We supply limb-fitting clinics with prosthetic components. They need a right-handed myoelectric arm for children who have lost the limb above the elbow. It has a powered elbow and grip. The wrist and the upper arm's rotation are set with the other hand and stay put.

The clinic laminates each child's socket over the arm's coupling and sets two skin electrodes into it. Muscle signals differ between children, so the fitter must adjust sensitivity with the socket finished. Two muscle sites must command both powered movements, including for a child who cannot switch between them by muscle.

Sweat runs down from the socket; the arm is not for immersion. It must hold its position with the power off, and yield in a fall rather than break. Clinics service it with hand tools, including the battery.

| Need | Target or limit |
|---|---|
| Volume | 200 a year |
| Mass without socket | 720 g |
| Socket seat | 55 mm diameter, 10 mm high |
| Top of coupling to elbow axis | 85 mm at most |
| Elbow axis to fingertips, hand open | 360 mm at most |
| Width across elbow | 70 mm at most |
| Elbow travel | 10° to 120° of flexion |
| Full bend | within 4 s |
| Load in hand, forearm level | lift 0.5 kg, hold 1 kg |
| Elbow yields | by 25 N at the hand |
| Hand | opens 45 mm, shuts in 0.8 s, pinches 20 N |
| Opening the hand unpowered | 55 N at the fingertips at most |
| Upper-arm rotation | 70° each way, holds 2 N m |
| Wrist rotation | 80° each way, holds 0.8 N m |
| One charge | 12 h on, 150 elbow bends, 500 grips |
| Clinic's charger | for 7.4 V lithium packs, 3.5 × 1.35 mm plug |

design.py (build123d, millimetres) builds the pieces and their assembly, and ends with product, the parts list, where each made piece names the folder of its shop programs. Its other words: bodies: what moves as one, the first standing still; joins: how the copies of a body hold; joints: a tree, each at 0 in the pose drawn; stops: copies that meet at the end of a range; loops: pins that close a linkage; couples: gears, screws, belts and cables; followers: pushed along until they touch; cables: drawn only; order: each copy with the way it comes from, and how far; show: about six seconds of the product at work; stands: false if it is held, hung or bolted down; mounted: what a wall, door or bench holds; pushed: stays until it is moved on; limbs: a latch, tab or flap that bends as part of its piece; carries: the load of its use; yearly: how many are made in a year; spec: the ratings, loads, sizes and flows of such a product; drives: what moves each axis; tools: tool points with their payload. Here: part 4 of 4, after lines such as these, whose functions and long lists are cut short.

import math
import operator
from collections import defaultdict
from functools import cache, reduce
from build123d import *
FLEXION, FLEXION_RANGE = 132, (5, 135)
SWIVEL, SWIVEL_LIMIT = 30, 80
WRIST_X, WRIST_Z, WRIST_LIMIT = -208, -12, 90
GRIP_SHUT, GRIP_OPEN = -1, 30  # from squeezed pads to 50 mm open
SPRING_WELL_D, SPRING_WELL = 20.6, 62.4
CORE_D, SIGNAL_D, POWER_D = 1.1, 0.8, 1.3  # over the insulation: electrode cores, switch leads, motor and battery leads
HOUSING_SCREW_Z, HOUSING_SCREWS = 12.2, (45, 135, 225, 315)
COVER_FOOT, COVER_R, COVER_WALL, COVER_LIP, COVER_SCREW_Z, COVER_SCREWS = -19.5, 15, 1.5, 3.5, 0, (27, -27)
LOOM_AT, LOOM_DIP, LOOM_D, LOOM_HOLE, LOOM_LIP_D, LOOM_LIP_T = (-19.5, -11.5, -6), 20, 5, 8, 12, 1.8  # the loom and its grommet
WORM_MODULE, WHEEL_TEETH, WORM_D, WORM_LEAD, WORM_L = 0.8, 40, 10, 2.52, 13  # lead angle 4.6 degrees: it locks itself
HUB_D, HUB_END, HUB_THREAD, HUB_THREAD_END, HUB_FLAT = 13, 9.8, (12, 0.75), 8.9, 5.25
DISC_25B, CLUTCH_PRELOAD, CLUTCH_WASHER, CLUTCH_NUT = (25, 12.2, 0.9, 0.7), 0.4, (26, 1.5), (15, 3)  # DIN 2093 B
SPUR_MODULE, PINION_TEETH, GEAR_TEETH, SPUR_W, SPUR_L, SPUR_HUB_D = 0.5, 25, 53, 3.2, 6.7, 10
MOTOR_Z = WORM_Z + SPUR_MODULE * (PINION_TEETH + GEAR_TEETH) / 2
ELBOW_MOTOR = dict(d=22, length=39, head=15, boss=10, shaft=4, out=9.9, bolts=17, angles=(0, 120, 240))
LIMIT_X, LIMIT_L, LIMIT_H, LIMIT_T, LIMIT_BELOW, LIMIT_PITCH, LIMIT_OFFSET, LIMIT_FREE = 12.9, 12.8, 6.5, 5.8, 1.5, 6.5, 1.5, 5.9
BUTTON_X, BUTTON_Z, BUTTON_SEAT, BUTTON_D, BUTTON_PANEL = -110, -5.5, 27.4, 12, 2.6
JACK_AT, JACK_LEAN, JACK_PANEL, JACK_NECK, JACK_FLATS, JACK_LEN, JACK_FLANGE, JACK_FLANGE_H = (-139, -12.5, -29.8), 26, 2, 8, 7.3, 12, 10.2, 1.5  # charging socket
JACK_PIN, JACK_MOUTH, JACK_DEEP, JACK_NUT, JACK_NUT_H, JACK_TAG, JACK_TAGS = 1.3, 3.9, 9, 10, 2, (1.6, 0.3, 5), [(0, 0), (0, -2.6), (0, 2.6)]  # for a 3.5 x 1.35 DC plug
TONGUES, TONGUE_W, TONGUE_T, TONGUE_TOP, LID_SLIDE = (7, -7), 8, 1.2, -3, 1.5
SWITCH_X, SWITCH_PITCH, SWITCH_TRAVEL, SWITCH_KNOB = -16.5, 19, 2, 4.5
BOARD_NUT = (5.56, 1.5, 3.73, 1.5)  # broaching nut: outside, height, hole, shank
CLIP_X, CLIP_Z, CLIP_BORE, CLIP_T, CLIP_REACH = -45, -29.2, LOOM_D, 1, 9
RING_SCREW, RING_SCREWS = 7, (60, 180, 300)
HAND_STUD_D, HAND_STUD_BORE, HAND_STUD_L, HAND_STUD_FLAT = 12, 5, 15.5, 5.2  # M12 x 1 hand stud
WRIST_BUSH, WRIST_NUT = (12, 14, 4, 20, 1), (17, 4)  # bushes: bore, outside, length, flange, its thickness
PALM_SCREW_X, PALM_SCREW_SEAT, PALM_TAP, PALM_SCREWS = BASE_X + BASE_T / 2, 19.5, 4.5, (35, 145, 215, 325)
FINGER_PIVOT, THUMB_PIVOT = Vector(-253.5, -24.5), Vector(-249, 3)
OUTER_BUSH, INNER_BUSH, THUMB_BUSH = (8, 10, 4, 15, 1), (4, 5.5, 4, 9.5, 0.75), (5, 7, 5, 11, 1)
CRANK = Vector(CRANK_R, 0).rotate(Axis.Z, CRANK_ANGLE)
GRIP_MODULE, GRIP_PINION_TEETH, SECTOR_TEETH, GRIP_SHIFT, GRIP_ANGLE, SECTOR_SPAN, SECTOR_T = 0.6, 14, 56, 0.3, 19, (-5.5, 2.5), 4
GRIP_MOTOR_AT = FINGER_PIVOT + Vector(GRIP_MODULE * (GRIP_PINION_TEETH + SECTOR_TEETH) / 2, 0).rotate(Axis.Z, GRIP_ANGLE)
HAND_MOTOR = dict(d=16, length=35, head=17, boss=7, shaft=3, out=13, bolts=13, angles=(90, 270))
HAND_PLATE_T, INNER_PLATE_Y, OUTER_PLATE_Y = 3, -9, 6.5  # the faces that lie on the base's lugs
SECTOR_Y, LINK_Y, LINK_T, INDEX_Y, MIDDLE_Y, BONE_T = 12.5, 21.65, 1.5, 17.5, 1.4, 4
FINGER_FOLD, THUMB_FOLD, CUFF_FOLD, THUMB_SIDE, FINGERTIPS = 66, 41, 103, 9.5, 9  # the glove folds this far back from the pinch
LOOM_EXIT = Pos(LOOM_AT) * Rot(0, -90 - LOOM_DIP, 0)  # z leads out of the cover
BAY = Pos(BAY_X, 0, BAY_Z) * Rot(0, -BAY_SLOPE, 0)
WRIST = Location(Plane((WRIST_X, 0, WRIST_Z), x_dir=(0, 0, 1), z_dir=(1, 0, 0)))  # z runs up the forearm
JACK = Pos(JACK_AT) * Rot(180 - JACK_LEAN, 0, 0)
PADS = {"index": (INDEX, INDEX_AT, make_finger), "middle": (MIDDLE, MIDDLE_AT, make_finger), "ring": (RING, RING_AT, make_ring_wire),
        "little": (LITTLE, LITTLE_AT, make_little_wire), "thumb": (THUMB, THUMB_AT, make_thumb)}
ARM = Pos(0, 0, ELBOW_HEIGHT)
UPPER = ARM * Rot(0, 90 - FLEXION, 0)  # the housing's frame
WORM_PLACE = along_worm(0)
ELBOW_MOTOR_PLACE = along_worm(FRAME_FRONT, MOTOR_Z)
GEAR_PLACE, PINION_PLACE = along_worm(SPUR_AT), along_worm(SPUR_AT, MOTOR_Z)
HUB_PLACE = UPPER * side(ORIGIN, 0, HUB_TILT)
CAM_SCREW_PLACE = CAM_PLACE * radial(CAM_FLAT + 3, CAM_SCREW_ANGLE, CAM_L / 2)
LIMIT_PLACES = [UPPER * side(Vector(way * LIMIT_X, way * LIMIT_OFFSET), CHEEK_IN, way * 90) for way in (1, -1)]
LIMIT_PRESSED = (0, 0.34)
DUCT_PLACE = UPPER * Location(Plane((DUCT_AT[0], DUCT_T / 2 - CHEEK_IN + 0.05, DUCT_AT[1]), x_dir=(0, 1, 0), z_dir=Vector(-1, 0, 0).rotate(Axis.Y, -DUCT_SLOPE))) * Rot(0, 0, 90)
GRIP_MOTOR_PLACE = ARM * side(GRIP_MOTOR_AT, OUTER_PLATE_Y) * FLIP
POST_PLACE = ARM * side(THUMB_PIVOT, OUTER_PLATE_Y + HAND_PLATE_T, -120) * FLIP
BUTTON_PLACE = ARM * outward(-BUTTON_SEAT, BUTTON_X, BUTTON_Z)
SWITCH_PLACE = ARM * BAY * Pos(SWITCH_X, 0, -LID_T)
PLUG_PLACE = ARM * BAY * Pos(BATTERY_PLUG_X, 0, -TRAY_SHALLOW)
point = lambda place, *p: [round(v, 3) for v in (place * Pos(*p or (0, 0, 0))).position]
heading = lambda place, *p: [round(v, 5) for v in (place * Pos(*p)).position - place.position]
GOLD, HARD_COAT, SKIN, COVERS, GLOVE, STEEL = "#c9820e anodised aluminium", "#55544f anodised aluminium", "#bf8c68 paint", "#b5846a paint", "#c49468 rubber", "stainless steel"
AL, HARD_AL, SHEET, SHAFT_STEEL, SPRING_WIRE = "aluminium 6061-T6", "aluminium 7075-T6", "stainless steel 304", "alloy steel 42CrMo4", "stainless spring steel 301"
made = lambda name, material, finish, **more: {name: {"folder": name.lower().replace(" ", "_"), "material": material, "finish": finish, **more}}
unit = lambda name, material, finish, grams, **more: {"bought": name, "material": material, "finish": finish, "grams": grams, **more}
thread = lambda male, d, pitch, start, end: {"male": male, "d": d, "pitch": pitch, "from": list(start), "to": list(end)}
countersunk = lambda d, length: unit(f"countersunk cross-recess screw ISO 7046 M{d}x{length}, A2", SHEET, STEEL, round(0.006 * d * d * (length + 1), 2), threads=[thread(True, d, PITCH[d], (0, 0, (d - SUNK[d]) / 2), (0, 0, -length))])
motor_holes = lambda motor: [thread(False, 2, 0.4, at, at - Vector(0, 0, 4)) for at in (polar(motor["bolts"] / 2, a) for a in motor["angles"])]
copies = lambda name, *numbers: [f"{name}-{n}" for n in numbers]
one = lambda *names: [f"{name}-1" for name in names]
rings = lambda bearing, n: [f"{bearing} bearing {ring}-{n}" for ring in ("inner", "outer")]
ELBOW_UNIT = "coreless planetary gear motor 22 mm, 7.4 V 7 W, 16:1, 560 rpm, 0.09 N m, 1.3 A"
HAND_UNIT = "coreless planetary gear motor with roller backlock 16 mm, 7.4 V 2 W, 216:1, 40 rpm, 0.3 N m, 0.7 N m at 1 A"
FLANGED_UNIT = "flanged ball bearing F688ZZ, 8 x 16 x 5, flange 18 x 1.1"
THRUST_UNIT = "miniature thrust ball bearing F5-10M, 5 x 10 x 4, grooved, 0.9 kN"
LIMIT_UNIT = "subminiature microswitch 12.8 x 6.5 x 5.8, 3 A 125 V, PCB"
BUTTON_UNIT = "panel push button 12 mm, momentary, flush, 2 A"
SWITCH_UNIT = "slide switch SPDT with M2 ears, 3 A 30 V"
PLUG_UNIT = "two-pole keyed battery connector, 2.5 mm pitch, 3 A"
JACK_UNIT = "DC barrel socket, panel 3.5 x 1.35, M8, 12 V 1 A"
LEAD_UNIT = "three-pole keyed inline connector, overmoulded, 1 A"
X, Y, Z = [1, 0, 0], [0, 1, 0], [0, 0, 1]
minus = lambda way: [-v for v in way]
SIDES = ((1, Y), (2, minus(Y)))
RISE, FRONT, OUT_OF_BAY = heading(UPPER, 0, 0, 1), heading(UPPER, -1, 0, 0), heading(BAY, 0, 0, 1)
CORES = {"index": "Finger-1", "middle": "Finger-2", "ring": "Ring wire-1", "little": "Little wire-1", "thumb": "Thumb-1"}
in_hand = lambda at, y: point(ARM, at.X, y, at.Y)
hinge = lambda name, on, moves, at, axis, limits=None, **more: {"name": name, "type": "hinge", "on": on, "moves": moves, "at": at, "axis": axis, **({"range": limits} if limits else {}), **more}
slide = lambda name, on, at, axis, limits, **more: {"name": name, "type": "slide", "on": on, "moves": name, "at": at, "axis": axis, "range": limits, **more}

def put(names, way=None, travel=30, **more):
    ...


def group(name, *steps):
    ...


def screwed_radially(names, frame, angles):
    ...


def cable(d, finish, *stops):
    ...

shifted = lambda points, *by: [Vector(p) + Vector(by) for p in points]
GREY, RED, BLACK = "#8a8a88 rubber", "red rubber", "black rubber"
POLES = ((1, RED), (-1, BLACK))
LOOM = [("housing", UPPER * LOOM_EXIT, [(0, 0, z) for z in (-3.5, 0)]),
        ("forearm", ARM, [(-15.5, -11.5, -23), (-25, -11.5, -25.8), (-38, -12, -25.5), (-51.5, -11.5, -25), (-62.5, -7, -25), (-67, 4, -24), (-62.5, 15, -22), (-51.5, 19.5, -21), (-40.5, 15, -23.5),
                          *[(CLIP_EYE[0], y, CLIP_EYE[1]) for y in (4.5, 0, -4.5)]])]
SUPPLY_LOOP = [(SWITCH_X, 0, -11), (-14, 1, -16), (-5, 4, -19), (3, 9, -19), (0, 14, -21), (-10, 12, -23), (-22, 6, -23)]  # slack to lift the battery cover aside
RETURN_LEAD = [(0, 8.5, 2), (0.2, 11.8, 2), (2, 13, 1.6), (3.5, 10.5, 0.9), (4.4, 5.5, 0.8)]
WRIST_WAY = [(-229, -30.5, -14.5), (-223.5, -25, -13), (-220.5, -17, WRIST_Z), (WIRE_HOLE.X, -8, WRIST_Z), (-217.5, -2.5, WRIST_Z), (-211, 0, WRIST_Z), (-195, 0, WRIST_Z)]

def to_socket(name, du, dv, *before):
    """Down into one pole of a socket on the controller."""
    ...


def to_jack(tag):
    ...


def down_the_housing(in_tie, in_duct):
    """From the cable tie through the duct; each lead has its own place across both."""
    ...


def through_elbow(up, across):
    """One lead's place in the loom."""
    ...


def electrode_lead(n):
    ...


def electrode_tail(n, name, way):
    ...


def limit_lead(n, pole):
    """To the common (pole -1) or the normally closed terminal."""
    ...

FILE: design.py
CABLES = [
    *electrode_lead(0), *electrode_lead(1), *electrode_tail(0, "open", -1), *electrode_tail(1, "close", 1),
    *[cable(POWER_D, finish, ("housing", UPPER, [(24, 2.5 * way, MOTOR_Z), *shifted([(24.5, -6, MOTOR_Z), (22.5, -11.8, MOTOR_Z), (17, -12.2, MOTOR_Z)], 0, 0, -1.9 * way)]),
            *down_the_housing((1.9 * way, 11.8), (1.2, 0.7 * way)), *through_elbow(-1.7, way * POWER_D / 2), to_socket("elbow", 0, way, (31, 2 + 0.7 * way, 13))) for way, finish in POLES],
    *[limit_lead(n, pole) for n in (0, 1) for pole in (-1, 1)], cable(LOOM_D, "black fabric", *LOOM),
    *[cable(1.2, finish, ("hand", ARM, [(GRIP_MOTOR_AT.X, -30, GRIP_MOTOR_AT.Y + 2.5 * way), *shifted(WRIST_WAY, 0, 0, 0.7 * way)]),
            ("forearm", ARM, shifted([(-180, -5, -16), (-165, -8, -20), (-150, 2, -18)], 0, 0, 0.7 * way)), to_socket("hand", 0, way, (-30, 8 + way, 13))) for way, finish in POLES],
    *[cable(POWER_D, finish, ("forearm", PLUG_PLACE, shifted([(-4.1, -13.8, 3.2), (-1.2, -13.2, 3.2), (0, -11, 3.2), (0, -8.5, 3.2)], 0, 0, 1.25 * way))) for way, finish in POLES],
    cable(POWER_D, RED, ("forearm", PLUG_PLACE, [(0, 8.5, 4.5), (0.3, 12, 4.5), (2.8, 13.5, 4.3), (4.6, 10.5, 3.5), (5, 7, 2.1), (5.4, 2.5, 2), (6.6, 0, 1.8)])),
    cable(POWER_D, RED, ("forearm", ARM * BAY, [(SWITCH_X, -3.8, -8.2), *shifted(SUPPLY_LOOP, 1, -2.5, 0)]), to_socket("battery", 1.25, 0)),
    cable(POWER_D, BLACK, ("forearm", PLUG_PLACE, RETURN_LEAD), ("forearm", ARM * BAY, shifted(SUPPLY_LOOP, -1.5, 2, 0)), to_socket("battery", -1.25, 0)),
    cable(POWER_D, RED, ("forearm", ARM * BAY, [(SWITCH_X, 4, -8.2), *shifted(SUPPLY_LOOP, 1, 4, 0)]), to_jack(0)),
    cable(POWER_D, BLACK, ("forearm", PLUG_PLACE, RETURN_LEAD), ("forearm", ARM * BAY, shifted(SUPPLY_LOOP, -1.5, 0.5, 0)), to_jack(1)),
    *[cable(SIGNAL_D, BLACK, ("forearm", BUTTON_PLACE, [(2.5 * way, 0, -22.5), (way - 3, -1.5, -28), (-10, -3 + way, -27)]), to_socket("button", 0.5 * way, 0, (-18.5, -5 + 0.5 * way, 14))) for way in (1, -1)],
]


product = {
    "name": "Myoelectric above-elbow arm for a child",
    "yearly": 200,
    "pieces": {
        **made("Turntable cup", AL, GOLD),
        **made("Lead bush", AL, GOLD),
        **made("Turntable lining", "phenolic laminate", "brown plastic"),
        **made("Turntable washer", SHEET, STEEL),
        **made("Elbow housing", AL, GOLD),
        **made("Elbow cover", "PA12", COVERS),
        **made("Drive frame", AL, "aluminium"),
        **made("Motor plate", AL, "aluminium"),
        **made("Pinion guard", "PA12", "white plastic"),
        **made("Lead duct", "PA12", "white plastic"),
        **made("Elbow pinion", SHAFT_STEEL, "blackened steel"),
        **made("Worm gear", HARD_AL, HARD_COAT),
        **made("Worm", SHAFT_STEEL, "steel"),
        **made("Worm wheel", "phosphor bronze", "bronze"),
        **made("Clutch hub", HARD_AL, HARD_COAT),
        **made("Clutch washer", SHEET, STEEL),
        **made("Cross shaft", "stainless steel 303", STEEL),
        **made("Limit cam", AL, "aluminium"),
        **made("Bar driver", SHEET, STEEL),
        **made("Side bar", SHEET, STEEL),
        **made("Pivot cap", AL, GOLD),
        **made("Forearm shell", "PA12", SKIN),
        **made("Battery frame", "PA12", COVERS),
        **made("Battery cover", "PA12", COVERS),
        **made("Controller", "FR4", "green"),
        **made("Wrist ring", AL, HARD_COAT),
        **made("Wrist lining", "phenolic laminate", "brown plastic"),
        **made("Wrist washer", SHEET, STEEL),
        **made("Hand base", AL, HARD_COAT),
        **made("Outer plate", HARD_AL, "aluminium"),
        **made("Inner plate", HARD_AL, "aluminium"),
        **made("Grip pinion", SHAFT_STEEL, "blackened steel"),
        **made("Pinion bridge", AL, "aluminium"),
        **made("Sector", SHAFT_STEEL, "blackened steel"),
        **made("Grip lining", "phenolic laminate", "brown plastic"),
        **made("Pressure plate", SHEET, STEEL),
        **made("Axle sleeve", "stainless steel 303", STEEL),
        **made("Finger axle", SHAFT_STEEL, "blackened steel"),
        **made("Crank rod", SHAFT_STEEL, "steel"),
        **made("Finger", HARD_AL, "aluminium"),
        **made("Thumb", HARD_AL, "aluminium"),
        **made("Thumb post", SHAFT_STEEL, "steel"),
        **made("Thumb link", SHEET, STEEL),
        **made("Link pin", SHAFT_STEEL, "blackened steel"),
        **made("Ring wire", SPRING_WIRE, STEEL),
        **made("Little wire", SPRING_WIRE, STEEL),
        **{name: piece for digit in PADS for name, piece in made(f"{digit.title()} pad", "silicone", "#e2cba6 rubber").items()},
        **made("Palm shell", "PA12", "#d2a884 plastic"),
        **made("Back shell", "PA12", "#d2a884 plastic"),
        **made("Palm knuckle", "PA12", "#d2a884 plastic"),
        **made("Back knuckle", "PA12", "#d2a884 plastic"),
        **made("Glove", "silicone", GLOVE),
        **made("Electrode case", "PA12", COVERS),
        **made("Electrode back", "PA12", COVERS),
        **made("Contact bar", "stainless steel 316", STEEL),
        **made("Amplifier", "FR4", "green"),
        **made("Sector stop", SHAFT_STEEL, "blackened steel", set=True),
        "Elbow motor": unit(ELBOW_UNIT, "steel", "steel", 60, threads=motor_holes(ELBOW_MOTOR)),
        "Elbow motor shaft": unit(ELBOW_UNIT, "steel", "steel", 1.3),
        "Hand motor": unit(HAND_UNIT, "steel", "steel", 30, threads=motor_holes(HAND_MOTOR)),
        "Hand motor shaft": unit(HAND_UNIT, "steel", "steel", 0.9),
        "Battery": unit("lithium polymer battery pack 2S, 7.4 V 700 mAh, with protection board, balancer and thermistor cut-off", "lithium polymer", "blue plastic", 30),
        "Battery pad": unit("self-adhesive foam pad 30 x 20 x 1.5", "polyurethane foam", "black foam", 0.1),
        "Battery socket": unit(PLUG_UNIT, "PA6", "red plastic", 0.3),
        "Battery plug": unit(PLUG_UNIT, "PA6", "red plastic", 0.3),
        "Power switch": unit(SWITCH_UNIT, "steel", "steel", 1.2, threads=[thread(False, 2, 0.4, (0, y, 0), (0, y, -1.6)) for y in (SWITCH_PITCH / 2, -SWITCH_PITCH / 2)]),
        "Power slider": unit(SWITCH_UNIT, "PA6", "black plastic", 0.15),
        "Changeover switch": unit(BUTTON_UNIT, SHEET, "chrome", 5, threads=[thread(True, BUTTON_D, 0.75, (0, 0, 0), (0, 0, -12))]),
        "Changeover button": unit(BUTTON_UNIT, SHEET, STEEL, 0.8),
        "Button nut": unit("panel nut M12x0.75", "brass", "nickel", 1.1, threads=[thread(False, BUTTON_D, 0.75, (0, 0, 0), (0, 0, 3))]),
        "Charging socket": unit(JACK_UNIT, "PA6-GF30", "black plastic", 0.79, threads=[thread(True, JACK_NECK, 0.75, (0, 0, -JACK_LEN), (0, 0, 0))]),
        "Socket contacts": unit(JACK_UNIT, "brass", "nickel", 0.18),
        "Socket nut": unit(JACK_UNIT, "brass", "nickel", 0.62, threads=[thread(False, JACK_NECK, 0.75, (0, 0, 0.1 - JACK_PANEL - JACK_NUT_H), (0, 0, -0.1 - JACK_PANEL))]),
        "Limit switch": unit(LIMIT_UNIT, "PBT", "black plastic", 0.45),
        "Limit terminals": unit(LIMIT_UNIT, "brass", "silver-plated", 0.07),
        "Limit plunger": unit(LIMIT_UNIT, "PBT", "red plastic", 0.01),
        "Lead plug": unit(LEAD_UNIT, "PVC", "white plastic", 1),
        "Lead socket": unit(LEAD_UNIT, "PVC", "white plastic", 1),
        "Grommet": unit("rubber grommet for a 5 mm hole in 3 mm plate, bore 3", "rubber EPDM", BLACK, 0.1),
        "Loom grommet": unit("rubber grommet for an 8 mm hole, 8 x 5, 1.5 mm panel", "rubber EPDM", BLACK, 0.5),
        "Lead seal": unit("neutral-cure silicone sealant", "silicone", "#e8e4da rubber", 0.1),
        "Potting": unit("soft polyurethane potting compound", "polyurethane rubber", BLACK, 0.7),
        "Cable tie": unit("nylon cable tie 2.5 x 120", "PA6", "black plastic", 0.3),
        "Board nut": unit("knurled broaching nut M2 for 1.6 mm circuit board", "steel", "zinc steel", 0.3, threads=[thread(False, 2, 0.4, (0, 0, BOARD_NUT[1]), (0, 0, -BOARD_NUT[3]))]),
        **{name: unit("countersunk thread-forming screw for plastics 2 x 8", SHEET, STEEL, 0.2, threads=[thread(True, 2, -0.9, (0, 0, -1.2), (0, 0, -8))]) for name in ("Flange screw", "Knuckle screw")},
        "Tray screw": unit("pan head thread-forming screw for plastics 2 x 6", SHEET, STEEL, 0.2, threads=[thread(True, 2, -0.9, (0, 0, 0), (0, 0, -6))]),
        "Cable clip": unit(f"nylon cable clip, P shape, for {CLIP_BORE} mm and an M3 screw", "PA6", "white plastic", 0.3),
        "Turntable spring": unit("stainless disc spring DIN 2093 B, 20 x 10.2 x 0.8, 690 N", SPRING_WIRE, STEEL, 1.5, flexible=True),
        "Wrist spring": unit("disc spring DIN 2093 C, 25 x 12.2 x 0.7, 600 N", "spring steel", "blackened steel", 2, flexible=True),
        "Clutch spring": unit("disc spring DIN 2093 B, 25 x 12.2 x 0.9, 862 N", "spring steel", "blackened steel", 2.6, flexible=True),
        "Clutch nut": unit("thin hexagon nut M12x0.75, 15 across flats, 3 thick", "steel", "zinc steel", 2.1, threads=[thread(False, *HUB_THREAD, (0, 0, 0), (0, 0, CLUTCH_NUT[1]))]),
        "Cross pin": unit("slotted spring pin ISO 8752 3 x 12, heavy duty, 6.32 kN", "spring steel", "blackened steel", 0.4),
        "Thrust bearing inner": unit(THRUST_UNIT, "bearing steel 100Cr6", "steel", 0.8),
        "Thrust bearing outer": unit(THRUST_UNIT, "bearing steel 100Cr6", "steel", 0.5),
        "Worm shim": unit("shim ring 5 x 7 x 0.2", SHEET, STEEL, 0.03),
        "Shaft shim": unit("shim ring 8 x 10 x 0.3", SHEET, STEEL, 0.07),
        "Grip spring": unit("disc spring DIN 2093 A, 12.5 x 6.2 x 0.7, 660 N", "spring steel", "blackened steel", 0.5, flexible=True),
        **{f"{name} bush": unit("flanged plain bush {} x {} x {}, flange {}, plastic".format(*sizes), "PA6", "grey plastic", grams)
           for name, sizes, grams in (("Wrist", WRIST_BUSH, 0.5), ("Outer", OUTER_BUSH, 0.3), ("Inner", INNER_BUSH, 0.1), ("Thumb", THUMB_BUSH, 0.2))},
        "Rivet": unit("flat-head semi-tubular rivet 3 x 6, head 10, nickel-plated brass", "brass C260", "nickel", 1, set=True),
        "Elbow bearing inner": unit(FLANGED_UNIT, "bearing steel 100Cr6", "steel", 1.4),
        "Elbow bearing outer": unit(FLANGED_UNIT, "bearing steel 100Cr6", "steel", 3),
        **{f"{name} bearing {ring}": {"bought": "BEARING 695"} for name in ("Worm", "Pinion") for ring in ("inner", "outer")},
        "Elbow stop": unit("hardened dowel pin 5 m6 x 16, steel, ISO 8734", "bearing steel 100Cr6", "steel", 2.4),
        "Wrist stop": {"bought": "ISO2338 4x8"},
        "Plate dowel": {"bought": "ISO2338 2x24"},
        "Thumb clip": {"bought": "DIN6799 4"},
        "Lock nut": {"bought": "ISO7040 M10", "finish": "zinc steel"},
        "Wrist nut": unit("thin hexagon nut M12x1, 17 across flats, 4 thick", "steel", "zinc steel", 4.3, threads=[thread(False, HAND_STUD_D, 1, (0, 0, 0), (0, 0, WRIST_NUT[1]))]),
        "Axle nut": {"bought": "ISO4035 M6x0.5"},
        "Post nut": {"bought": "ISO4035 M5"},
        "Nut M2": {"bought": "ISO4032 M2"},
        "Nut M3": {"bought": "ISO4032 M3"},
        "Set screw": {"bought": "ISO4026 M2x3"},
        "Cam screw": {"bought": "ISO4026 M3x3"},
        "Clip screw": {"bought": "ISO7380 M3x10", "finish": STEEL},
        "Housing screw": {"bought": "ISO7045 M3x6", "finish": STEEL},
        "Limit screw": {"bought": "ISO7045 M2x14", "finish": STEEL},
        "Bridge screw": {"bought": "ISO7045 M3x12", "finish": STEEL},
        "Contact screw": {"bought": "ISO7045 M2x5", "finish": STEEL},
        **{f"Screw M{d}x{length}": countersunk(d, length) for d, length in ((2, 4), (2, 5), (2, 6), (2, 12), (2.5, 5), (2.5, 6), (3, 8), (3, 10))},
    },
    "bodies": {
        "socket": one("Turntable cup", "Lead bush", "Lead seal", "Turntable lining"),
        "housing": [*one("Elbow housing", "Turntable washer", "Lock nut", "Elbow cover", "Loom grommet", "Drive frame", "Elbow stop", "Motor plate", "Elbow motor", "Pinion guard", "Lead duct", "Cable tie", "Turntable spring"),
                    *copies("Housing screw", 1, 2, 3, 4), *copies("Screw M2.5x6", 1, 2, 3, 4), *copies("Screw M2x5", *range(1, 6)), *copies("Worm bearing outer", 1, 2), *copies("Elbow bearing outer", 1, 2),
                    *copies("Thrust bearing outer", 1, 2), *copies("Limit switch", 1, 2), *copies("Limit terminals", 1, 2), *copies("Limit screw", 1, 2, 3, 4), *copies("Nut M2", 1, 2, 3, 4)],
        "elbow rotor": one("Elbow motor shaft", "Elbow pinion", "Set screw"),
        "worm": [*one("Worm", "Worm gear"), "Set screw-2", *copies("Worm bearing inner", 1, 2), *copies("Worm shim", 1, 2), *copies("Thrust bearing inner", 1, 2)],
        "straight limit": ["Limit plunger-1"],
        "bent limit": ["Limit plunger-2"],
        "forearm": [*one("Forearm shell", "Cross shaft", "Worm wheel", "Clutch hub", "Clutch washer", "Clutch spring", "Clutch nut", "Cross pin", "Limit cam", "Cam screw",
                         "Battery frame", "Battery cover", "Battery", "Power switch", "Changeover switch", "Button nut", "Charging socket", "Socket contacts", "Socket nut",
                         "Battery pad", "Battery socket", "Battery plug", "Tray screw", "Controller", "Cable clip", "Clip screw", "Nut M3", "Wrist ring", "Wrist bush"),
                    *(c for name in ("Elbow bearing inner", "Shaft shim", "Bar driver", "Side bar", "Pivot cap", "Screw M3x10", "Screw M2x4", "Screw M2x12", "Board nut") for c in copies(name, 1, 2)),
                    *copies("Rivet", *range(1, 7)), *copies("Flange screw", 1, 2, 3), *copies("Screw M2.5x5", 1, 2, 3, 4), *copies("Screw M2.5x6", 5, 6, 7)],
        "power": ["Power slider-1"],
        "changeover": ["Changeover button-1"],
        "hand": [*one("Hand base", "Wrist lining", "Wrist washer", "Wrist nut", "Wrist stop", "Outer plate", "Inner plate", "Hand motor", "Thumb post", "Post nut", "Thumb clip",
                      "Pinion bridge", "Pinion bearing outer", "Outer bush", "Inner bush", "Sector stop", "Grommet", "Palm shell", "Back shell", "Glove"),
                 *copies("Bridge screw", 1, 2), *copies("Screw M3x8", 1, 2), *copies("Plate dowel", 1, 2), *copies("Wrist spring", 1, 2, 3), *copies("Screw M2x6", *range(1, 7))],
        "grip rotor": one("Hand motor shaft", "Grip pinion", "Pinion bearing inner"),
        "fingers": [*one("Finger axle", "Sector", "Pressure plate", "Axle sleeve", "Axle nut", "Crank rod", "Palm knuckle", "Back knuckle", "Ring wire", "Little wire", "Index pad", "Middle pad", "Ring pad", "Little pad"),
                    *copies("Finger", 1, 2), *copies("Grip lining", 1, 2), *copies("Grip spring", 1, 2, 3, 4), *copies("Knuckle screw", 1, 2)],
        "thumb": one("Thumb", "Thumb pad", "Link pin", "Thumb bush"),
        "link": ["Thumb link-1"],
    },
    # Every metal thread without a nylon ring takes medium thread locker, which is not listed
    "joins": [
        ["Lead bush-1", "Turntable cup-1", "press"], ["Elbow stop-1", "Drive frame-1", "press"], ["Cross pin-1", "Clutch hub-1", "press"], ["Cross pin-1", "Cross shaft-1", "press"],
        *[[f"{bearing} bearing {ring}-{n}", seat, "press"] for bearing, ring, seat in (("Worm", "inner", "Worm-1"), ("Elbow", "inner", "Cross shaft-1"), ("Elbow", "outer", "Drive frame-1")) for n in (1, 2)],
        *[[f"Rivet-{n}", f"Side bar-{(n + 2) // 3}", "stake"] for n in range(1, 7)],
        *[[f"Bar driver-{n}", "Cross shaft-1", "press"] for n in (1, 2)], ["Loom grommet-1", "Elbow cover-1", "snap"], ["Lead seal-1", "Lead bush-1", "glue"],
        ["Pinion guard-1", "Motor plate-1", "glue"], ["Lead duct-1", "Drive frame-1", "glue"], ["Cable tie-1", "Elbow motor-1", "tie"],
        ["Battery pad-1", "Battery cover-1", "glue"], *[[f"Board nut-{n}", "Controller-1", "press"] for n in (1, 2)],
        ["Pinion bearing inner-1", "Grip pinion-1", "press"], ["Pinion bearing outer-1", "Pinion bridge-1", "press"],
        ["Wrist stop-1", "Hand base-1", "press"], ["Outer bush-1", "Outer plate-1", "press"], ["Inner bush-1", "Inner plate-1", "press"], ["Thumb bush-1", "Thumb-1", "press"], ["Link pin-1", "Thumb-1", "press"],
        ["Grommet-1", "Inner plate-1", "snap"], ["Thumb clip-1", "Thumb post-1", "snap"],
        ["Wrist bush-1", "Wrist ring-1", "press"], ["Sector stop-1", "Outer plate-1", "stake"], *[[f"Plate dowel-{n}", "Hand base-1", "press"] for n in (1, 2)],
        *[[f"{digit.title()} pad-1", core, "overmould"] for digit, core in CORES.items()],
        *[[f"{name}-{n}", f"Electrode case-{n}", "glue"] for name in ("Electrode back", "Potting") for n in (1, 2)], *[[f"Contact bar-{n}", f"Electrode case-{(n + 2) // 3}", "glue"] for n in range(1, 7)],
    ],
    "joints": [
        hinge("upper arm", "socket", "housing", point(UPPER, 0, 0, SPRING_WELL - 1), RISE, [SWIVEL - SWIVEL_LIMIT, SWIVEL + SWIVEL_LIMIT], holds_by=["Turntable lining-1", "Elbow housing-1"], lifted=True, after={"elbow": -60}),
        hinge("elbow", "housing", "forearm", point(ARM), Y, [limit - FLEXION for limit in FLEXION_RANGE], lifted=True),
        hinge("worm", "housing", "worm", point(WORM_PLACE), FRONT),
        hinge("elbow rotor", "housing", "elbow rotor", point(ELBOW_MOTOR_PLACE), FRONT),
        hinge("wrist", "forearm", "hand", point(ARM * WRIST), X, [-WRIST_LIMIT, WRIST_LIMIT], holds_by=["Wrist lining-1", "Wrist ring-1"], lifted=True),
        hinge("grip", "hand", "fingers", in_hand(FINGER_PIVOT, OUTER_PLATE_Y + 1), minus(Y), [GRIP_SHUT, GRIP_OPEN], lifted=True),
        hinge("grip rotor", "hand", "grip rotor", point(GRIP_MOTOR_PLACE), minus(Y)),
        hinge("thumb", "hand", "thumb", in_hand(THUMB_PIVOT, INDEX_Y + 2), Y),
        hinge("link", "fingers", "link", in_hand(FINGER_PIVOT + CRANK, LINK_Y + LINK_T / 2), Y),
        *[slide(name, "housing", point(place, -LIMIT_OFFSET, LIMIT_FREE, LIMIT_T / 2), heading(place, 0, -1, 0), [-pressed, 0.7 - pressed])
          for name, place, pressed in zip(("straight limit", "bent limit"), LIMIT_PLACES, LIMIT_PRESSED)],
        slide("power", "forearm", point(SWITCH_PLACE), minus(Y), [0, SWITCH_TRAVEL]),
        slide("changeover", "forearm", point(BUTTON_PLACE), Y, [0, 1.5]),
    ],
    "stops": [{"joint": joint, "at": at, "between": pair} for joint, pair, ends in (("upper arm", ["Lead bush-1", "Elbow housing-1"], (SWIVEL - SWIVEL_LIMIT, SWIVEL + SWIVEL_LIMIT)),
                                                                                    ("wrist", ["Wrist stop-1", "Wrist ring-1"], (-WRIST_LIMIT, WRIST_LIMIT)),
                                                                                    ("grip", ["Crank rod-1", "Outer plate-1"], [GRIP_OPEN])) for at in ends],
    "loops": [{"between": ["link", "thumb"], "at": in_hand(THUMB_PIVOT - CRANK, LINK_Y + LINK_T / 2), "axis": Y}],
    "couples": [
        {"follows": "worm", "drive": "elbow", "ratio": WHEEL_TEETH, "between": ["Worm-1", "Worm wheel-1"]},
        {"follows": "elbow rotor", "drive": "worm", "ratio": -GEAR_TEETH / PINION_TEETH, "between": ["Elbow pinion-1", "Worm gear-1"]},
        {"follows": "grip rotor", "drive": "grip", "ratio": -SECTOR_TEETH / GRIP_PINION_TEETH, "between": ["Grip pinion-1", "Sector-1"]},
    ],
    # The glove is one piece of silicone that stretches at the thumb and the knuckles, and twists between the hand and its cuff
    "limbs": [
        {"name": "glove thumb", "of": "Glove-1", "box": [[-30, THUMB_SIDE, 0], [THUMB_FOLD, 50, 50]], "at": in_hand(THUMB_PIVOT, INDEX_Y), "axis": Y, "range": [GRIP_SHUT - 1, GRIP_OPEN + 2]},
        {"name": "glove fingers", "of": "Glove-1", "box": [[-30, -60, -50], [FINGER_FOLD, 50, FINGERTIPS]], "at": in_hand(FINGER_PIVOT, 0), "axis": minus(Y), "range": [GRIP_SHUT - 1, GRIP_OPEN + 1]},
        {"name": "glove cuff", "of": "Glove-1", "box": [[CUFF_FOLD, -50, -50], [200, 50, 150]], "at": point(ARM, WRIST_X + 18, 0, WRIST_Z), "axis": X, "range": [-WRIST_LIMIT, WRIST_LIMIT]},
    ],
    "followers": [
        *[{"joint": name, "between": [f"Limit plunger-{n}", "Limit cam-1"], "toward": -1} for n, name in ((1, "straight limit"), (2, "bent limit"))],
        *[{"joint": limb, "between": [limb, other], "pushed": True} for limb, other in (("glove thumb", "Thumb pad-1"), ("glove fingers", "Index pad-1"), ("glove cuff", "Battery frame-1"))],
    ],
    # Elbow: 0.09 N m x 2.12 x 40 gives 2.3 N m at 30% (the worm nearly dry; 42% greased), and 3.5 at the 2 A limit. The worm locks itself.
    # Grip: 0.7 N m x 4 at 95% gives 2.6 N m, a pinch of 26 N. The gear motor's roller backlock holds it.
    "drives": [
        {"joint": "elbow", "by": ["Elbow motor-1", "Elbow motor shaft-1"], "rated": 2.3, "peak": 3.5, "speed": 39},
        {"joint": "grip", "by": ["Hand motor-1", "Hand motor shaft-1"], "rated": 1.1, "peak": 2.6, "speed": 60},
    ],
    "tools": [{"on": "Finger-1", "at": in_hand(Vector(-280, 0), 10), "payload_kg": 0.5}],
    # One rail: 7.4 V, 3 A at most, from the battery through its plug, the slide switch (the stop) and a resettable fuse on the controller.
    # Elbow motor: 4 A bridge Q1 to Q4, held to 2 A, lead to J2. Hand motor: bridge Q5 to Q8, held to 1 A, lead through the wrist to J3.
    # 3.3 V, 20 mA, from the controller's regulator: electrodes on J4 and J5, limit switches on J6, changeover button on J7.
    # Charging: 8.4 V, 0.35 A from a plug-top lithium charger at the socket. The slide switch joins it to the pack only when the arm is off.
    # Each lead is threaded with its contacts crimped on, and these then click into the plug's housing; a pin frees them for service.
    "cables": CABLES,
    "order": [
        put("Drive frame-1"),
        group("worm", put("Worm-1"), *[put(names, way) for n, way in ((1, FRONT), (2, minus(FRONT))) for names in (rings("Worm", n), f"Worm shim-{n}", rings("Thrust", n))]),
        put("@worm", FRONT, 50),
        *[put([f"Limit {part}-{n}" for part in ("switch", "terminals", "plunger")], minus(RISE)) for n in (1, 2)],
        put(copies("Nut M2", 1, 2, 3, 4), minus(RISE)),
        put(copies("Limit screw", 1, 2, 3, 4), Y),
        put("Lead duct-1", heading(DUCT_PLACE, 0, 0, 1), 30),
        group("clutch", put("Clutch hub-1"), *[put(name, Y, 15) for name in one("Worm wheel", "Clutch washer", "Clutch spring", "Clutch nut")]),  # the nut is set to the slip torque
        put("@clutch", minus(RISE), 40),
        put("Elbow stop-1", minus(Y)),
        put("Limit cam-1", minus(RISE)),
        put("Cross shaft-1", Y, 60),
        *[put(names, way, 15) for n, way in SIDES for names in (rings("Elbow", n), f"Shaft shim-{n}", f"Bar driver-{n}")],
        put("Cross pin-1", heading(HUB_PLACE, 0, -1, 0), 30),
        put("Cam screw-1", heading(CAM_SCREW_PLACE, 0, 0, 1), 4),
        group("elbow motor", put("Motor plate-1"), put(one("Elbow motor", "Elbow motor shaft"), minus(FRONT), 15), put(copies("Screw M2x5", 3, 4, 5), FRONT, 10)),
        put("@elbow motor", FRONT, 50),
        put(copies("Screw M2.5x6", 1, 2, 3, 4), FRONT, 10),
        put("Worm gear-1", FRONT, 15),
        put("Set screw-2", heading(GEAR_PLACE, 1, 0, 0), 4),
        put("Elbow pinion-1", FRONT, 15),
        put("Set screw-1", heading(PINION_PLACE, 1, 0, 0), 4),
        put("Pinion guard-1", FRONT, 15),
        put("Cable tie-1", in_place="tied"),
        put("Elbow housing-1", RISE, 70),
        *screwed_radially(copies("Housing screw", 1, 2, 3, 4), UPPER, HOUSING_SCREWS),
        put("Turntable lining-1", RISE),
        group("cup", put("Turntable cup-1"), put("Lead bush-1", RISE, 15)),
        put("@cup", RISE),
        *[put(name, RISE, 15) for name in ("Turntable washer-1", "Turntable spring-1", "Lock nut-1")],
        put("Lead seal-1", in_place="poured"),
        group("cover", put("Elbow cover-1"), put("Loom grommet-1", heading(UPPER * LOOM_EXIT, 0, 0, 1), 15)),
        put("@cover", minus(RISE)),
        *screwed_radially(copies("Screw M2x5", 1, 2), UPPER, COVER_SCREWS),
        group("controller", put("Controller-1"), put(copies("Board nut", 1, 2), Z, 8)),

        group("forearm", put("Forearm shell-1"), put(copies("Side bar", 1, 2), X, 90), put(copies("Rivet", 1, 2, 3), Y, 10), put(copies("Rivet", 4, 5, 6), minus(Y), 10),
              put("@controller", path=[[0, 0, 8], [140, 0, 0]]), put(copies("Screw M2x12", 1, 2), minus(Z), 20),
              put(one("Changeover switch", "Changeover button"), minus(Y)), put("Button nut-1", path=[[0, 25, 0], [0, 0, 40]]),
              put(one("Charging socket", "Socket contacts"), heading(JACK, 0, 0, 1), 20), put("Socket nut-1", path=[heading(JACK, 0, 0, -16), [0, 0, 50]]),
              put("Cable clip-1", Z, 60), put("Clip screw-1", minus(Z), 12), put("Nut M3-1", Z, 60)),
        put("@forearm", FRONT, 60),
        *[put(names, way, 12) for n, way in SIDES for names in (copies("Screw M2.5x5", 2 * n - 1, 2 * n), f"Pivot cap-{n}", f"Screw M3x10-{n}")],
        *[group(digit, put(core), put(f"{digit.title()} pad-1", minus(X))) for digit, core in CORES.items()],
        group("bridge", put("Pinion bridge-1"), put(one("Pinion bearing inner", "Pinion bearing outer"), minus(Y), 10), put("Grip pinion-1", minus(Y), 10)),
        group("base", put("Hand base-1"), put(copies("Plate dowel", 1, 2), Y, 25)),
        group("inner plate", put("Inner plate-1"), put("Inner bush-1", Y, 8), put("Grommet-1", minus(Y), 8)),
        group("bushed thumb", put("@thumb"), put("Thumb bush-1", minus(Y), 8)),
        group("hand", put("Outer plate-1"), put("Sector stop-1", Y, 8), put("Outer bush-1", minus(Y), 8), put("Thumb post-1", Y, 10), put("Post nut-1", minus(Y), 8),
              put(one("Hand motor", "Hand motor shaft"), minus(Y), 20), put(copies("Screw M2x6", 1, 2), Y, 10),
              *[put(name, Y, 12) for name in ("Axle sleeve-1", "Pressure plate-1", "Grip lining-2", "Sector-1", "Grip lining-1", "@index")], put("Finger axle-1", Y, 45),
              *[put(name, minus(Y), 25) for name in ("@middle", *copies("Grip spring", 1, 2, 3, 4), "Axle nut-1")],  # the nut is set to the slip torque
              put("@base", minus(Y), 30), put("@bridge", Y, 15), put(copies("Bridge screw", 1, 2), Y, 15),
              put("@bushed thumb", Y, 10), put("Thumb clip-1", heading(POST_PLACE, -1, 0, 0), 8),
              put("Thumb link-1", Y, 8), put("Link pin-1", Y, 8), put("Crank rod-1", Y, 35),
              put("@inner plate", minus(Y), 40), put(copies("Screw M3x8", 1, 2), minus(Y), 12),
              put("Back knuckle-1", minus(Z), 20), put("@ring", Z, 8), put("@little", Z, 8), put("Palm knuckle-1", path=[[0, 0, 7.6], [-3, 0, 0], [0, -80, 0]]), put(copies("Knuckle screw", 1, 2), minus(Z), 22),
              put("Wrist stop-1", X, 10), put("Back shell-1", [0.5, 0, -1]), put("Palm shell-1", Z),
              *screwed_radially(copies("Screw M2x6", 3, 4, 5, 6), ARM * WRIST, [a - 90 for a in PALM_SCREWS]),
              *[put(name, X, 20) for name in (*one("Wrist lining", "Wrist ring", "Wrist bush", "Wrist washer"), *copies("Wrist spring", 1, 2, 3), "Wrist nut-1")]),
        put("@hand", minus(X), 25),
        *screwed_radially(copies("Screw M2.5x6", 5, 6, 7), ARM * WRIST, RING_SCREWS),
        put("Battery frame-1", OUT_OF_BAY, 20),  # after every lead is plugged in through the open bay
        put([*copies("Flange screw", 1, 2), "Tray screw-1"], OUT_OF_BAY, 20),
        put("Battery-1", OUT_OF_BAY, 20),
        put(one("Battery socket", "Battery plug"), OUT_OF_BAY, 20),
        group("battery cover", put("Battery cover-1"), put(one("Power switch", "Power slider"), minus(OUT_OF_BAY), 12), put(copies("Screw M2x4", 1, 2), OUT_OF_BAY, 8),
              put("Battery pad-1", minus(OUT_OF_BAY), 12)),
        put("@battery cover", path=[heading(BAY, -LID_SLIDE, 0, 0), heading(BAY, 0, 0, 15)]),
        put("Flange screw-3", OUT_OF_BAY, 12),
        put("Glove-1", in_place="opened"),  # it is rolled on over the hand
        *[step for n in (1, 2) for step in (
            group(f"electrode {n}", put(f"Electrode case-{n}"), put(copies("Contact bar", *range(3 * n - 2, 3 * n + 1)), Z, 8), put(f"Amplifier-{n}", minus(Z), 8),
                  put(copies("Contact screw", *range(3 * n - 2, 3 * n + 1)), minus(Z), 8), put(f"Potting-{n}", in_place="poured"), put(f"Electrode back-{n}", minus(Z), 8)),
            put(f"@electrode {n}", Z, 20), put([f"Lead socket-{n}", f"Lead plug-{n}"], minus(Y), 20))],
    ],
    "show": [
        {"move": {"elbow": -65}, "seconds": 1.4},
        {"move": {"upper arm": -25, "wrist": 30, "grip": GRIP_OPEN}, "seconds": 1.2},
        {"move": {"grip": 8}, "seconds": 0.6},
        {"move": {"upper arm": 0, "wrist": 0}, "seconds": 0.8},
        {"move": {"elbow": 0}, "seconds": 1.4},
        {"move": {"grip": 24}, "seconds": 0.4},
        {"move": {"grip": 0}, "seconds": 0.5},
    ],
    "carries": [{"on": ["Finger-1", "Finger-2"], "newtons": 10}],  # a 1 kg bag held with the forearm level
    "stands": False,
    "mounted": ["Turntable cup-1"],
    "spec": {
        "grams": 720,
        "volts": 7.4,
        "loads": [{"joint": "elbow", "newton_metres": 3.5}, {"joint": "grip", "newton_metres": 2.6}],
    },
}
